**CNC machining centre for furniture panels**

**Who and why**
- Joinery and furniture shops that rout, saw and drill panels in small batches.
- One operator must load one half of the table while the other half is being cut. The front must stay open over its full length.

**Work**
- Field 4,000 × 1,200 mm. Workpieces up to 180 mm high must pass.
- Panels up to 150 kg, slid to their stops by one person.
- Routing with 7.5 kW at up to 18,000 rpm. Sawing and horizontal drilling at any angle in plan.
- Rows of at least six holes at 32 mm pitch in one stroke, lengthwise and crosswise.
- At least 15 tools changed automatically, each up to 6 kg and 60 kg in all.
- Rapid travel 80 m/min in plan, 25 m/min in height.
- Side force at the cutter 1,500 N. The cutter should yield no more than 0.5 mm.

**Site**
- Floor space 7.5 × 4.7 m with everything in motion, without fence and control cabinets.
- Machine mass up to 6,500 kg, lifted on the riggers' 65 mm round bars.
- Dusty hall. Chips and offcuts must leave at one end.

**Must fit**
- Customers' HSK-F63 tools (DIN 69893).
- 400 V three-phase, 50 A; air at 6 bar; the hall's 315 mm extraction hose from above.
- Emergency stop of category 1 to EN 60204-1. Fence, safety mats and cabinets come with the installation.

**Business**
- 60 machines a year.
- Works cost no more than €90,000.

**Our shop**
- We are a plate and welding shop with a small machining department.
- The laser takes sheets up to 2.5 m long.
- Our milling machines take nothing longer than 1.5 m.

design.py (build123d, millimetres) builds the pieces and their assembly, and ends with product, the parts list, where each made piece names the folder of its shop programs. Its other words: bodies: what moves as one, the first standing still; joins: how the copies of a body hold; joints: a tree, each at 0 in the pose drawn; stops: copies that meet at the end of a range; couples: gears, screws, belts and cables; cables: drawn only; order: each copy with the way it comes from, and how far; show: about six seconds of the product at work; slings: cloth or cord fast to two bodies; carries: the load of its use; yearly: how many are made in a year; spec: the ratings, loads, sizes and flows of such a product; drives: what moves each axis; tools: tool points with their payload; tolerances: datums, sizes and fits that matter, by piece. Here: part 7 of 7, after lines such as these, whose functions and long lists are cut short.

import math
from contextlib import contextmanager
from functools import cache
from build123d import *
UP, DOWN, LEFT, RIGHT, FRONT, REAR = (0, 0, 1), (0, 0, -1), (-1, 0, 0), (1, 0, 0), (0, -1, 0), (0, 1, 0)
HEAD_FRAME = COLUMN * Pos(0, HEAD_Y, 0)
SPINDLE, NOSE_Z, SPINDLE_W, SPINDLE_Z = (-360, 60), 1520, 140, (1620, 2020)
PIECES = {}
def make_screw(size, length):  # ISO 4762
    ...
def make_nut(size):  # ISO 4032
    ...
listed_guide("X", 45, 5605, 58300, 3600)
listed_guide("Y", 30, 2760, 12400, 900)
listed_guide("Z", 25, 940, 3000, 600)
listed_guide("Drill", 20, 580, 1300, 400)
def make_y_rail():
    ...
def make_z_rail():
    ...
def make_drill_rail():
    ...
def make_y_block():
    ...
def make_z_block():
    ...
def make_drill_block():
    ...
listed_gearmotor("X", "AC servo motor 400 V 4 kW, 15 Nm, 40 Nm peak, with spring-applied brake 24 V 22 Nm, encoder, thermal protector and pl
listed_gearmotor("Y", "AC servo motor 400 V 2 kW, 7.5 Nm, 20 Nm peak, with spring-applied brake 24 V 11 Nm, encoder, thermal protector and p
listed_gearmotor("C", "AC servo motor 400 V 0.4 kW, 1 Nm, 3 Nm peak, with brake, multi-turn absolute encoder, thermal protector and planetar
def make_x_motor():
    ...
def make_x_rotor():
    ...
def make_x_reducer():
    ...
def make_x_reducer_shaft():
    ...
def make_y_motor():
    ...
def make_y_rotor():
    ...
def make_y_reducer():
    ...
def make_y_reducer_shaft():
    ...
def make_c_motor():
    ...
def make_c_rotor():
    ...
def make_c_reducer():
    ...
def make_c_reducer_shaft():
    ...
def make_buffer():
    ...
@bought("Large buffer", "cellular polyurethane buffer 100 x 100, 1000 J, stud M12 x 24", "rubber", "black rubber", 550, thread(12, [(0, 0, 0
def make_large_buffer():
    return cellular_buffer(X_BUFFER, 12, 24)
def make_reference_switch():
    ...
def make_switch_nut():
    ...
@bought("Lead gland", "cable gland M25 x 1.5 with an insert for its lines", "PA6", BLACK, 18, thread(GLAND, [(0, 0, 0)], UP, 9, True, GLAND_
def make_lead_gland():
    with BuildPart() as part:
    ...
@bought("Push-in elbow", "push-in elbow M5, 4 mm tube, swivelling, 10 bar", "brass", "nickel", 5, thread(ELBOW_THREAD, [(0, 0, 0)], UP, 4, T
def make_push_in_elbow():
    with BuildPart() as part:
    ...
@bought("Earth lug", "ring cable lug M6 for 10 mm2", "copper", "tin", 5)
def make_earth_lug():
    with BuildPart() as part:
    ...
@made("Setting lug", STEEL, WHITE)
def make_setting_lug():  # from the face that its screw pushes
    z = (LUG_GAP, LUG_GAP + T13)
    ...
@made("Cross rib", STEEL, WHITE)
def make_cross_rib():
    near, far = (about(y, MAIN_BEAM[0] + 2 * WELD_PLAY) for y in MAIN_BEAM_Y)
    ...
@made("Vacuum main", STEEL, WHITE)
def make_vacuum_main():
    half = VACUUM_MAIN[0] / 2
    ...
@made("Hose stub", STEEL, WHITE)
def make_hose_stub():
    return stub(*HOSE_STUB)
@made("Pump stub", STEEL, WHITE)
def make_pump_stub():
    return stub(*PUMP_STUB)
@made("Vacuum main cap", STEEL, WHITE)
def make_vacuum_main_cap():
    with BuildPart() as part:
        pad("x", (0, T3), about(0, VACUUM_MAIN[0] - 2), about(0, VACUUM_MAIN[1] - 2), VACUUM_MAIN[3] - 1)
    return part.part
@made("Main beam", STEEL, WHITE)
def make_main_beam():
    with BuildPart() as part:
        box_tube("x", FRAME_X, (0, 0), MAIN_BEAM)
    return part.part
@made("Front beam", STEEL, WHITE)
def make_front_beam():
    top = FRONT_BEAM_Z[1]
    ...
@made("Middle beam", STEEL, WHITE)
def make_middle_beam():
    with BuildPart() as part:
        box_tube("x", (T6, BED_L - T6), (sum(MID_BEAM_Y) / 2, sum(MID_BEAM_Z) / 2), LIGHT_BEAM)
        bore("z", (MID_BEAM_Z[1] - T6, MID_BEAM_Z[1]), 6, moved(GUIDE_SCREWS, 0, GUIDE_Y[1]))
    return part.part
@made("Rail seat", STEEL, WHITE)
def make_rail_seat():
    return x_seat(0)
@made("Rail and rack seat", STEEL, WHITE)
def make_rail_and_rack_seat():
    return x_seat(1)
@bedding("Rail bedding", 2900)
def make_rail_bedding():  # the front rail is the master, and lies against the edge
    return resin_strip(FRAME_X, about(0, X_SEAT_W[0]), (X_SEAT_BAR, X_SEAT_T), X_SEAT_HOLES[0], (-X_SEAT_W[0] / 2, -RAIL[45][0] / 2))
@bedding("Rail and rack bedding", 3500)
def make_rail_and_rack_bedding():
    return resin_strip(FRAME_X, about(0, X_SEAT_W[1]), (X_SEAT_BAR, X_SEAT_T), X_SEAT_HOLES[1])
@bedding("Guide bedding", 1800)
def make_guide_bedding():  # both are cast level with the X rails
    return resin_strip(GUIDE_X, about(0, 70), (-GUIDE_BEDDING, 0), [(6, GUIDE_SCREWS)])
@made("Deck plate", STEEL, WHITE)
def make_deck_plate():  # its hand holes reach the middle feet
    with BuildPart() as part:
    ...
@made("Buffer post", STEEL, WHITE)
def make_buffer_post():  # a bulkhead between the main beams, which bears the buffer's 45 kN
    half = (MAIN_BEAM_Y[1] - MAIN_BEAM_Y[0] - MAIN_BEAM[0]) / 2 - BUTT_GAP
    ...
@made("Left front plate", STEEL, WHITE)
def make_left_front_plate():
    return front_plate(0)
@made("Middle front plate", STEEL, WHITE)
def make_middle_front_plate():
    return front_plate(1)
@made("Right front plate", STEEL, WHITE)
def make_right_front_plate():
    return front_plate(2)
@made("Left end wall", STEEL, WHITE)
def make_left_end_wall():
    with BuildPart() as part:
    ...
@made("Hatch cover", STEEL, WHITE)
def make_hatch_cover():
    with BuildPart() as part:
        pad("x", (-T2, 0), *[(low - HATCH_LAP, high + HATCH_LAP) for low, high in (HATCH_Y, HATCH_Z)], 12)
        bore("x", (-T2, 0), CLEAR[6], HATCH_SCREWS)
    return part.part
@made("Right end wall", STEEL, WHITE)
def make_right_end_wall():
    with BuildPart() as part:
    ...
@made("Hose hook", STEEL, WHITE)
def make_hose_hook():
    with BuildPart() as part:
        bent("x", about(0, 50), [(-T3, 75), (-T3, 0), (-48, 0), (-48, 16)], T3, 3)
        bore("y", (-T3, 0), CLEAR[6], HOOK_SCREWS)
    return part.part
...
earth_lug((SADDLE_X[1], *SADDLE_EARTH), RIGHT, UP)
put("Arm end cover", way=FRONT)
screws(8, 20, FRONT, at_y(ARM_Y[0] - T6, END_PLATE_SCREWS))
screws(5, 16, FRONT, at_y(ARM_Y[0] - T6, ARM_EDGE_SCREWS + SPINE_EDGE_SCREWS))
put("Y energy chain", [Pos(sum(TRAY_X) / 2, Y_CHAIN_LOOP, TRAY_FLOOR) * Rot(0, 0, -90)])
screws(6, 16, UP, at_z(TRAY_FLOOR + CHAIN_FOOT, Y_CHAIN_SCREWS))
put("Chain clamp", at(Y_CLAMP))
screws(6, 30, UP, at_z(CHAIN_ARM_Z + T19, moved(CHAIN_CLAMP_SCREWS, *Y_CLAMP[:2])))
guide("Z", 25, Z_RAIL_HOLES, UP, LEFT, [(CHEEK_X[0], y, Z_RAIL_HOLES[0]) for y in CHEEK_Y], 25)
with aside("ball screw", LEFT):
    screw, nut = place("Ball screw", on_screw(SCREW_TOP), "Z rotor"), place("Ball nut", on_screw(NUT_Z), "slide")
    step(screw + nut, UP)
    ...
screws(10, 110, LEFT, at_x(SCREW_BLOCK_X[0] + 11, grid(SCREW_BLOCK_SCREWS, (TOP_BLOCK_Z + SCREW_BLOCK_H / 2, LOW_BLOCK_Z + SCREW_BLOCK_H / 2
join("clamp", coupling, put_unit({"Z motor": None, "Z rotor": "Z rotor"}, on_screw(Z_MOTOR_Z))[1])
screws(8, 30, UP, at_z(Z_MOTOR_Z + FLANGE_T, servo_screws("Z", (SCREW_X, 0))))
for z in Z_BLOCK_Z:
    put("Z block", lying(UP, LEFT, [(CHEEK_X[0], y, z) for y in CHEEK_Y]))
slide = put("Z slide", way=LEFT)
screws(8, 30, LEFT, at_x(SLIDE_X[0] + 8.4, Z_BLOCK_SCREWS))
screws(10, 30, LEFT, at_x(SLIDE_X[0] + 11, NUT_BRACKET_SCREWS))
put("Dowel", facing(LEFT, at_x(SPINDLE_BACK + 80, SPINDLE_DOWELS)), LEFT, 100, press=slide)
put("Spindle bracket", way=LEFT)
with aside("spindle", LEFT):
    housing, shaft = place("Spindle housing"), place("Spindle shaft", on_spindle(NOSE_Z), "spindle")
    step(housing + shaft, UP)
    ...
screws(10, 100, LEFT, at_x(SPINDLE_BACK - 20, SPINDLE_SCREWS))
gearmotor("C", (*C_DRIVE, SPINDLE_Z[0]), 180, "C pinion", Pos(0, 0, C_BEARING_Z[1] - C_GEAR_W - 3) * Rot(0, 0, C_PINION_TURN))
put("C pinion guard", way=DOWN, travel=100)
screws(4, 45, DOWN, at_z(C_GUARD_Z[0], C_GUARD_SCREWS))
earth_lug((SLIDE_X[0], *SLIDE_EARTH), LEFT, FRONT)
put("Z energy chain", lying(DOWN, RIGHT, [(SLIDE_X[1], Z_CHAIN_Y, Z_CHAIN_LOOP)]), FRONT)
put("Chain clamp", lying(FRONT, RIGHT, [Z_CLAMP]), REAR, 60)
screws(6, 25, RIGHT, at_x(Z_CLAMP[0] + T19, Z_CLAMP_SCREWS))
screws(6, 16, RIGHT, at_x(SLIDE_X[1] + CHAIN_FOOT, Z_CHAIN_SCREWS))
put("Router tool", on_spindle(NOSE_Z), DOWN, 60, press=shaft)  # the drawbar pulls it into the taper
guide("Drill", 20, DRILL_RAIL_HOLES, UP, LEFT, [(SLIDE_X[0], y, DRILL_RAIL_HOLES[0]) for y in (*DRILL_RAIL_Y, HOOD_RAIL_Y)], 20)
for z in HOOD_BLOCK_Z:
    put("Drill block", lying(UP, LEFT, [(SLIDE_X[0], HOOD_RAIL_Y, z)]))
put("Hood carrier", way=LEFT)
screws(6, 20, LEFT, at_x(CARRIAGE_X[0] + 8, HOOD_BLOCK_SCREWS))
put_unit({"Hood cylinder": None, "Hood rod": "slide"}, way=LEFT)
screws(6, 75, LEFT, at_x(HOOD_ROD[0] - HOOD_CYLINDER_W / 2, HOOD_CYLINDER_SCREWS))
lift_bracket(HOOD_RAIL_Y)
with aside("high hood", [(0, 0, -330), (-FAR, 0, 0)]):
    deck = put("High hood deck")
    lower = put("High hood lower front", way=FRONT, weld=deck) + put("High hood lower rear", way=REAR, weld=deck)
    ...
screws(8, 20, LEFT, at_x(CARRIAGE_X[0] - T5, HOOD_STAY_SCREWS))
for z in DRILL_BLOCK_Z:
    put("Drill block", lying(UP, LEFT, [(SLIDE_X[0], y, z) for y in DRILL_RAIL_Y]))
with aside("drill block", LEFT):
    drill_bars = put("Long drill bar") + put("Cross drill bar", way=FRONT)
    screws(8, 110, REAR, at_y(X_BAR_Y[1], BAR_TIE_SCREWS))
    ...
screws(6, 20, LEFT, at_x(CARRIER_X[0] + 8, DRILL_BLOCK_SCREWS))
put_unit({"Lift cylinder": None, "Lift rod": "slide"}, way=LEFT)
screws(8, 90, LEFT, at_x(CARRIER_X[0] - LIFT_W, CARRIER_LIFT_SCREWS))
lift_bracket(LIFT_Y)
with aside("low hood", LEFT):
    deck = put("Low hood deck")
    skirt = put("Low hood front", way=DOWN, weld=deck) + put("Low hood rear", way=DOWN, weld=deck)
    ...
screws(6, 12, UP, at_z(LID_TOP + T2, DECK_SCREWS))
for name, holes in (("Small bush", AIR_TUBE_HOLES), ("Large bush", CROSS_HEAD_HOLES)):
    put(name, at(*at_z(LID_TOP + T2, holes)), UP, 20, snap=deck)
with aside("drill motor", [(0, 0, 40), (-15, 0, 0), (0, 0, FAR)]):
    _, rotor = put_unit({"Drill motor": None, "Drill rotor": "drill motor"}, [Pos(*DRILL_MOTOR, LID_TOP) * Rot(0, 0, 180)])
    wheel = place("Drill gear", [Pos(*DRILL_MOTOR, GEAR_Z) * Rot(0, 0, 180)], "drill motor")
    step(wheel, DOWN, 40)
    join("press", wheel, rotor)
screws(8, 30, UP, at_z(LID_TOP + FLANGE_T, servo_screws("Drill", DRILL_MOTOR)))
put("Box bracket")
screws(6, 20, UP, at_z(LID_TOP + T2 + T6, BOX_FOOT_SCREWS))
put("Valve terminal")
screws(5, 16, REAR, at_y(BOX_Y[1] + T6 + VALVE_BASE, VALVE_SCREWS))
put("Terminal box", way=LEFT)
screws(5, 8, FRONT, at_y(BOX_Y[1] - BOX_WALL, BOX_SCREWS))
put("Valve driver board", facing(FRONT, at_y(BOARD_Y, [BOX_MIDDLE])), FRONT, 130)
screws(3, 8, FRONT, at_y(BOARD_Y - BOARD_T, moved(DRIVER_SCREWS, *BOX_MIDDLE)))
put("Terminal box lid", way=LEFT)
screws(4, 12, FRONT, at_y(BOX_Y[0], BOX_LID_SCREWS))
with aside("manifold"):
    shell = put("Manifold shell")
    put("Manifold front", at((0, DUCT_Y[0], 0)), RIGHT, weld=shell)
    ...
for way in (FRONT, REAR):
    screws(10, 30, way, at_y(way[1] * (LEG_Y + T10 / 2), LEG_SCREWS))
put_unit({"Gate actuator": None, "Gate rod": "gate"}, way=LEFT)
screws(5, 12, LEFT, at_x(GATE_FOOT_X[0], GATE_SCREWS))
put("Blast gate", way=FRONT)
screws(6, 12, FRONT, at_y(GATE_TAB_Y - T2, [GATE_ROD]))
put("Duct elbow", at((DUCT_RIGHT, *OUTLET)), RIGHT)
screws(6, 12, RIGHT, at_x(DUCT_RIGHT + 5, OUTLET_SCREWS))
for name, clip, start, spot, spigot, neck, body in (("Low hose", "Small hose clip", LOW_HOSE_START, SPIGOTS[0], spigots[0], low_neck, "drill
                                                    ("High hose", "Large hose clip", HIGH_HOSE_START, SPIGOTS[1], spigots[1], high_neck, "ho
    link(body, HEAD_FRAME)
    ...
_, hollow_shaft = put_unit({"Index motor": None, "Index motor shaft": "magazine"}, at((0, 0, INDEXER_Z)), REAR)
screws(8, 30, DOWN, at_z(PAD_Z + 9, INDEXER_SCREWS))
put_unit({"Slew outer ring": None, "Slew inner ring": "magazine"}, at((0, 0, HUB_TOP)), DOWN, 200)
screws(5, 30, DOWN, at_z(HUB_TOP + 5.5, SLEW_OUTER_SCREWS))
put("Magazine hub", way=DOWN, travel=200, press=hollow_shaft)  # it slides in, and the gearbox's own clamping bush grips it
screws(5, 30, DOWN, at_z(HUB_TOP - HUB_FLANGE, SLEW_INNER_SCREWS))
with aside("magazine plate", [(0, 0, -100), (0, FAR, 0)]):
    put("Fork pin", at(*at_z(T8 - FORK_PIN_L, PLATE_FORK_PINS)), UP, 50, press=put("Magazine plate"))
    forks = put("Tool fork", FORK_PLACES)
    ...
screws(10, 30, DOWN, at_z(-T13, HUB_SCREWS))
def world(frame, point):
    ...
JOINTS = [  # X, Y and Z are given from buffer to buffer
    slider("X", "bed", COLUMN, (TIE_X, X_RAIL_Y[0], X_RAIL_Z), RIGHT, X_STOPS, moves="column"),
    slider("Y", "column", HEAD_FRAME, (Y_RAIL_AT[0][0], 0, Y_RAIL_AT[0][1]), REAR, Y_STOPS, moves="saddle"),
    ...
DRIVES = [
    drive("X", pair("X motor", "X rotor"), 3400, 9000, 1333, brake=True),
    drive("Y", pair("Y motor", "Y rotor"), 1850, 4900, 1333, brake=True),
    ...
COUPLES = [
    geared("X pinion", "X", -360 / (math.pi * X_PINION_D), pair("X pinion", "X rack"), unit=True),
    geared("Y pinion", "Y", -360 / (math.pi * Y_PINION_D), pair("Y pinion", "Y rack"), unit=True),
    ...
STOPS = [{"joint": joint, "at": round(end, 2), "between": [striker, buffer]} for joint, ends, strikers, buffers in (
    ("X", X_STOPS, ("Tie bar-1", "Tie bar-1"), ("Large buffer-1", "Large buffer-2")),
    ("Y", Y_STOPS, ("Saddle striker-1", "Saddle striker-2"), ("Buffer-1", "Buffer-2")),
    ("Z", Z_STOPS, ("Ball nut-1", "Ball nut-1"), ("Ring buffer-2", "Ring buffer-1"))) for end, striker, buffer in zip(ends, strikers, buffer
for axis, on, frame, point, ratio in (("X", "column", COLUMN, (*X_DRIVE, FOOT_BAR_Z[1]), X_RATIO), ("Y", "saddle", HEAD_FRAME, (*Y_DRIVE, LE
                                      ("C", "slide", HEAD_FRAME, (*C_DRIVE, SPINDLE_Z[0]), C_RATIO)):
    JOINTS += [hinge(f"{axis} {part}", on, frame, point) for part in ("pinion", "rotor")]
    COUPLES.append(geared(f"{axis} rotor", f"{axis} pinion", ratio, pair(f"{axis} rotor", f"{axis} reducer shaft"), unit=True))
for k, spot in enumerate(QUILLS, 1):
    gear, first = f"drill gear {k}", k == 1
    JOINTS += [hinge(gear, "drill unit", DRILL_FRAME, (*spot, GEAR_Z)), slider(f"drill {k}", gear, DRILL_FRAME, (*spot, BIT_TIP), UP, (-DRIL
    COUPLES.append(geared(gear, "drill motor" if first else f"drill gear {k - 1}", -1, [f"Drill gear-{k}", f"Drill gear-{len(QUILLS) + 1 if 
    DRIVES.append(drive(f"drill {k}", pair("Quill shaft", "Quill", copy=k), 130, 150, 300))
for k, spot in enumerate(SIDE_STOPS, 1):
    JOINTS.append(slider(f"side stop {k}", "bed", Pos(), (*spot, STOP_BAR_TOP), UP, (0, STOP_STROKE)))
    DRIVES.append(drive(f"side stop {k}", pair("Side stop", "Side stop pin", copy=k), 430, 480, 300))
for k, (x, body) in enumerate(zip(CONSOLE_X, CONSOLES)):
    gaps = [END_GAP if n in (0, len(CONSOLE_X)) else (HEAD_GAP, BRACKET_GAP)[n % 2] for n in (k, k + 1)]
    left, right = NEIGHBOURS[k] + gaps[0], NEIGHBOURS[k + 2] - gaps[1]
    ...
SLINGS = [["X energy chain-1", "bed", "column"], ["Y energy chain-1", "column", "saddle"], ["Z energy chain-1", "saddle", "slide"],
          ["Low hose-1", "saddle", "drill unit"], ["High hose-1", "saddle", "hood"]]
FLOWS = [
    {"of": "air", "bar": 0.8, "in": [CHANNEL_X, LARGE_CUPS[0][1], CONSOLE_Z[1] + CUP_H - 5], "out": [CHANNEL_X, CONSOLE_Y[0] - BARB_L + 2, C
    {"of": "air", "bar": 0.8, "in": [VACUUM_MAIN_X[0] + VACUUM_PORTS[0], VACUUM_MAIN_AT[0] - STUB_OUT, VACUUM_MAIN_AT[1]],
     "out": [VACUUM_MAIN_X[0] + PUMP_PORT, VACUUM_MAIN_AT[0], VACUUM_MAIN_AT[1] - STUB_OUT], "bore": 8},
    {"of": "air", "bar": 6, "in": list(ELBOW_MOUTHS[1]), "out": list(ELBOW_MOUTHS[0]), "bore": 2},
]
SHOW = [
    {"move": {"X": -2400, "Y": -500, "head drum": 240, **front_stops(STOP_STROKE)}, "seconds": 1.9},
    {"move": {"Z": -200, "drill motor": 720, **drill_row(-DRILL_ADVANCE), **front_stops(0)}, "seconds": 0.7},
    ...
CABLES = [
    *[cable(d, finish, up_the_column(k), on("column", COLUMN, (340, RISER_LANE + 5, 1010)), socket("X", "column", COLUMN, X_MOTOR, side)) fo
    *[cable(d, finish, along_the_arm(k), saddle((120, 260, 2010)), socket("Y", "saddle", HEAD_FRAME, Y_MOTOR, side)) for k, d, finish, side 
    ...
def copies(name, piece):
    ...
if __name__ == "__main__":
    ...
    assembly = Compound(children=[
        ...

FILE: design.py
        *copies("Buffer lug", make_buffer_lug()),  # Buffer lug
        *copies("Arm rear plate", make_arm_rear_plate()),  # Arm rear plate
        *copies("Magazine boom", make_magazine_boom()),  # Magazine boom
        *copies("Boom end", make_boom_end()),  # Boom end
        *copies("Magazine pad", make_magazine_pad()),  # Magazine pad
        *copies("Cable riser", make_cable_riser()),  # Cable riser
        *copies("Arm rail bedding", make_arm_rail_bedding()),  # Arm rail bedding
        *copies("Reference switch", make_reference_switch()),  # Reference switch
        *copies("Switch nut", make_switch_nut()),  # Switch nut
        *copies("Block bedding", make_block_bedding()),  # Block bedding
        *copies("X motor", make_x_motor()),  # X motor
        *copies("X rotor", make_x_rotor()),  # X rotor
        *copies("X reducer", make_x_reducer()),  # X reducer
        *copies("X reducer shaft", make_x_reducer_shaft()),  # X reducer shaft
        *copies("X pinion", make_x_pinion()),  # X pinion
        *copies("Screw M10x35", make_screw(10, 35)),  # Screw M10x35
        *copies("X pinion guard", make_x_pinion_guard()),  # X pinion guard
        *copies("X energy chain", make_x_energy_chain()),  # X energy chain
        *copies("Nut M6", make_nut(6)),  # Nut M6
        *copies("Chain clamp", make_chain_clamp()),  # Chain clamp
        *copies("Screw M6x25", make_screw(6, 25)),  # Screw M6x25
        *copies("Lubrication pump", make_lubrication_pump()),  # Lubrication pump
        *copies("Remote IO box", make_remote_io_box()),  # Remote IO box
        *copies("Y rail", make_y_rail()),  # Y rail
        *copies("Screw M8x25", make_screw(8, 25)),  # Screw M8x25
        *copies("Y rack", make_y_rack()),  # Y rack
        *copies("Reference cam", make_reference_cam()),  # Reference cam
        *copies("Buffer", make_buffer()),  # Buffer
        *copies("Chain tray", make_chain_tray()),  # Chain tray
        *copies("Y block", make_y_block()),  # Y block
        *copies("Saddle plate", make_saddle_plate()),  # Saddle plate
        *copies("Saddle ledge", make_saddle_ledge()),  # Saddle ledge
        *copies("Saddle hanger", make_saddle_hanger()),  # Saddle hanger
        *copies("Saddle striker", make_saddle_striker()),  # Saddle striker
        *copies("Saddle gusset", make_saddle_gusset()),  # Saddle gusset
        *copies("Saddle cheek", make_saddle_cheek()),  # Saddle cheek
        *copies("Z motor plate", make_z_motor_plate()),  # Z motor plate
        *copies("Chain arm", make_chain_arm()),  # Chain arm
        *copies("Chain bracket", make_chain_bracket()),  # Chain bracket
        *copies("Y motor", make_y_motor()),  # Y motor
        *copies("Y rotor", make_y_rotor()),  # Y rotor
        *copies("Y reducer", make_y_reducer()),  # Y reducer
        *copies("Y reducer shaft", make_y_reducer_shaft()),  # Y reducer shaft
        *copies("Y pinion", make_y_pinion()),  # Y pinion
        *copies("Screw M8x30", make_screw(8, 30)),  # Screw M8x30
        *copies("Head valves", make_head_valves()),  # Head valves
        *copies("Arm end cover", make_arm_end_cover()),  # Arm end cover
        *copies("Y energy chain", make_y_energy_chain()),  # Y energy chain
        *copies("Screw M6x30", make_screw(6, 30)),  # Screw M6x30
        *copies("Z rail", make_z_rail()),  # Z rail
        *copies("Ball screw", make_ball_screw()),  # Ball screw
        *copies("Ball nut", make_ball_nut()),  # Ball nut
        *copies("Nut bracket", make_nut_bracket()),  # Nut bracket
        *copies("Ring buffer", make_ring_buffer()),  # Ring buffer
        *copies("Bearing block", make_bearing_block()),  # Bearing block
        *copies("Thrust outer ring", make_thrust_outer_ring()),  # Thrust outer ring
        *copies("Thrust inner ring", make_thrust_inner_ring()),  # Thrust inner ring
        *copies("Bearing cover", make_bearing_cover()),  # Bearing cover
        *copies("Floating outer ring", make_floating_outer_ring()),  # Floating outer ring
        *copies("Floating inner ring", make_floating_inner_ring()),  # Floating inner ring
        *copies("Outer spacer", make_outer_spacer()),  # Outer spacer
        *copies("Screw lock nut", make_screw_lock_nut()),  # Screw lock nut
        *copies("Bearing spacer", make_bearing_spacer()),  # Bearing spacer
        *copies("Coupling", make_coupling()),  # Coupling
        *copies("Screw M10x110", make_screw(10, 110)),  # Screw M10x110
        *copies("Z motor", make_z_motor()),  # Z motor
        *copies("Z rotor", make_z_rotor()),  # Z rotor
        *copies("Z block", make_z_block()),  # Z block
        *copies("Z slide", make_z_slide()),  # Z slide
        *copies("Screw M10x30", make_screw(10, 30)),  # Screw M10x30
        *copies("Dowel", make_dowel()),  # Dowel
        *copies("Spindle bracket", make_spindle_bracket()),  # Spindle bracket
        *copies("Spindle housing", make_spindle_housing()),  # Spindle housing
        *copies("Spindle shaft", make_spindle_shaft()),  # Spindle shaft
        *copies("Nose plate", make_nose_plate()),  # Nose plate
        *copies("C ring", make_c_ring()),  # C ring
        *copies("C outer ring", make_c_outer_ring()),  # C outer ring
        *copies("C inner ring", make_c_inner_ring()),  # C inner ring
        *copies("C retainer", make_c_retainer()),  # C retainer
        *copies("Screw M4x10", make_screw(4, 10)),  # Screw M4x10
        *copies("Nose nut", make_nose_nut()),  # Nose nut
        *copies("Screw M10x100", make_screw(10, 100)),  # Screw M10x100
        *copies("C motor", make_c_motor()),  # C motor
        *copies("C rotor", make_c_rotor()),  # C rotor
        *copies("C reducer", make_c_reducer()),  # C reducer

        *copies("C reducer shaft", make_c_reducer_shaft()),  # C reducer shaft
        *copies("C pinion", make_c_pinion()),  # C pinion
        *copies("C pinion guard", make_c_pinion_guard()),  # C pinion guard
        *copies("Screw M4x45", make_screw(4, 45)),  # Screw M4x45
        *copies("Z energy chain", make_z_energy_chain()),  # Z energy chain
        *copies("Router tool", make_router_tool()),  # Router tool
        *copies("Drill rail", make_drill_rail()),  # Drill rail
        *copies("Screw M5x20", make_screw(5, 20)),  # Screw M5x20
        *copies("Drill block", make_drill_block()),  # Drill block
        *copies("Hood carrier", make_hood_carrier()),  # Hood carrier
        *copies("Screw M6x20", make_screw(6, 20)),  # Screw M6x20
        *copies("Hood cylinder", make_hood_cylinder()),  # Hood cylinder
        *copies("Hood rod", make_hood_rod()),  # Hood rod
        *copies("Screw M6x75", make_screw(6, 75)),  # Screw M6x75
        *copies("Lift bracket", make_lift_bracket()),  # Lift bracket
        *copies("Screw M8x120", make_screw(8, 120)),  # Screw M8x120
        *copies("Screw M10x50", make_screw(10, 50)),  # Screw M10x50
        *copies("High hood deck", make_high_hood_deck()),  # High hood deck
        *copies("High hood lower front", make_high_hood_lower_front()),  # High hood lower front
        *copies("High hood lower rear", make_high_hood_lower_rear()),  # High hood lower rear
        *copies("High hood upper front", make_high_hood_upper_front()),  # High hood upper front
        *copies("High hood upper rear", make_high_hood_upper_rear()),  # High hood upper rear
        *copies("High hood cap", make_high_hood_cap()),  # High hood cap
        *copies("High neck", make_high_neck()),  # High neck
        *copies("Hood stay", make_hood_stay()),  # Hood stay
        *copies("High brush", make_high_brush()),  # High brush
        *copies("Long drill bar", make_long_drill_bar()),  # Long drill bar
        *copies("Cross drill bar", make_cross_drill_bar()),  # Cross drill bar
        *copies("Screw M8x110", make_screw(8, 110)),  # Screw M8x110
        *copies("Quill sleeve", make_quill_sleeve()),  # Quill sleeve
        *copies("Quill shaft", make_quill_shaft()),  # Quill shaft
        *copies("Quill", make_quill()),  # Quill
        *copies("Drill gear", make_drill_gear()),  # Drill gear
        *copies("Gear circlip", make_gear_circlip()),  # Gear circlip
        *copies("Lid dowel", make_lid_dowel()),  # Lid dowel
        *copies("Gear lid", make_gear_lid()),  # Gear lid
        *copies("Drill carrier", make_drill_carrier()),  # Drill carrier
        *copies("Cross head case", make_cross_head_case()),  # Cross head case
        *copies("Cross head", make_cross_head()),  # Cross head
        *copies("Lift cylinder", make_lift_cylinder()),  # Lift cylinder
        *copies("Lift rod", make_lift_rod()),  # Lift rod
        *copies("Screw M8x90", make_screw(8, 90)),  # Screw M8x90
        *copies("Low hood deck", make_low_hood_deck()),  # Low hood deck
        *copies("Low hood front", make_low_hood_front()),  # Low hood front
        *copies("Low hood rear", make_low_hood_rear()),  # Low hood rear
        *copies("Shoulder front", make_shoulder_front()),  # Shoulder front
        *copies("Shoulder rear", make_shoulder_rear()),  # Shoulder rear
        *copies("Low hood cap", make_low_hood_cap()),  # Low hood cap
        *copies("Low neck", make_low_neck()),  # Low neck
        *copies("Low brush", make_low_brush()),  # Low brush
        *copies("Small bush", make_small_bush()),  # Small bush
        *copies("Large bush", make_large_bush()),  # Large bush
        *copies("Drill motor", make_drill_motor()),  # Drill motor
        *copies("Drill rotor", make_drill_rotor()),  # Drill rotor
        *copies("Box bracket", make_box_bracket()),  # Box bracket
        *copies("Valve terminal", make_valve_terminal()),  # Valve terminal
        *copies("Terminal box", make_terminal_box()),  # Terminal box
        *copies("Valve driver board", make_valve_driver_board()),  # Valve driver board
        *copies("Screw M3x8", make_screw(3, 8)),  # Screw M3x8
        *copies("Terminal box lid", make_terminal_box_lid()),  # Terminal box lid
        *copies("Screw M4x12", make_screw(4, 12)),  # Screw M4x12
        *copies("Manifold shell", make_manifold_shell()),  # Manifold shell
        *copies("Manifold front", make_manifold_front()),  # Manifold front
        *copies("Manifold end", make_manifold_end()),  # Manifold end
        *copies("Gate guide", make_gate_guide()),  # Gate guide
        *copies("Manifold back", make_manifold_back()),  # Manifold back
        *copies("Manifold rib", make_manifold_rib()),  # Manifold rib
        *copies("Actuator pad", make_actuator_pad()),  # Actuator pad
        *copies("Manifold leg", make_manifold_leg()),  # Manifold leg
        *copies("Small spigot", make_small_spigot()),  # Small spigot
        *copies("Large spigot", make_large_spigot()),  # Large spigot
        *copies("Gate actuator", make_gate_actuator()),  # Gate actuator
        *copies("Gate rod", make_gate_rod()),  # Gate rod
        *copies("Blast gate", make_blast_gate()),  # Blast gate
        *copies("Duct elbow", make_duct_elbow()),  # Duct elbow
        *copies("Small hose clip", make_small_hose_clip()),  # Small hose clip
        *copies("Low hose", make_low_hose()),  # Low hose
        *copies("Large hose clip", make_large_hose_clip()),  # Large hose clip
        *copies("High hose", make_high_hose()),  # High hose
        *copies("Index motor", make_index_motor()),  # Index motor
        *copies("Index motor shaft", make_index_motor_shaft()),  # Index motor shaft
        *copies("Slew outer ring", make_slew_outer_ring()),  # Slew outer ring
        *copies("Slew inner ring", make_slew_inner_ring()),  # Slew inner ring
        *copies("Screw M5x30", make_screw(5, 30)),  # Screw M5x30
        *copies("Magazine hub", make_magazine_hub()),  # Magazine hub
        *copies("Magazine plate", make_magazine_plate()),  # Magazine plate
        *copies("Fork pin", make_fork_pin()),  # Fork pin
        *copies("Tool fork", make_tool_fork()),  # Tool fork
        *copies("Fork washer", make_fork_washer()),  # Fork washer
        *copies("Tilting saw head", make_tilting_saw_head()),  # Tilting saw head
        *copies("Tool holder", make_tool_holder()),  # Tool holder
        *copies("Tilting drill head", make_tilting_drill_head()),  # Tilting drill head
        *copies("Saw head", make_saw_head()),  # Saw head
    ])

product = {
    "name": "Cantilever CNC woodworking centre",
    "yearly": 60,
    "pieces": PIECES,
    "bodies": BODIES,
    "joins": JOINS,
    "joints": JOINTS,
    "stops": STOPS,
    "couples": COUPLES,
    "drives": DRIVES,
    "slings": SLINGS,
    "tools": [{"on": "Spindle shaft-1", "at": world(HEAD_FRAME, (*SPINDLE, NOSE_Z)), "payload_kg": 6}],
    "carries": [{"on": ["Large cup-1", "Large cup-2", "Large cup-3", "Large cup-4"], "newtons": 1500}],
    "cables": CABLES,
    "order": ORDER,
    "show": SHOW,
    # Dowel holes are reamed through both pieces while they are screwed together, the gear lid with its motor seat gauged to the quills. The lid's and the bracket's
    # holes are then opened to their slip fit, and the pieces are marked and kept as a set
    "tolerances": {"together": [["Z slide", "Spindle bracket"], ["Gear lid", "Long drill bar"], ["Gear lid", "Cross drill bar"]]},
    # The mass is an estimate: 6300 kg with the cabinets (650 kg) and the fence (200 kg). The fence keeps people from column, racks and tools, and safety mats
    # along the front stop the machine before the arm reaches whoever loads a field. All three belong to the installation and are left out
    "spec": {"grams": 5450000, "volts": 400, "loads": [{"on": "Spindle shaft-1", "newtons": 1500, "way": list(RIGHT)}], "flows": FLOWS},
}
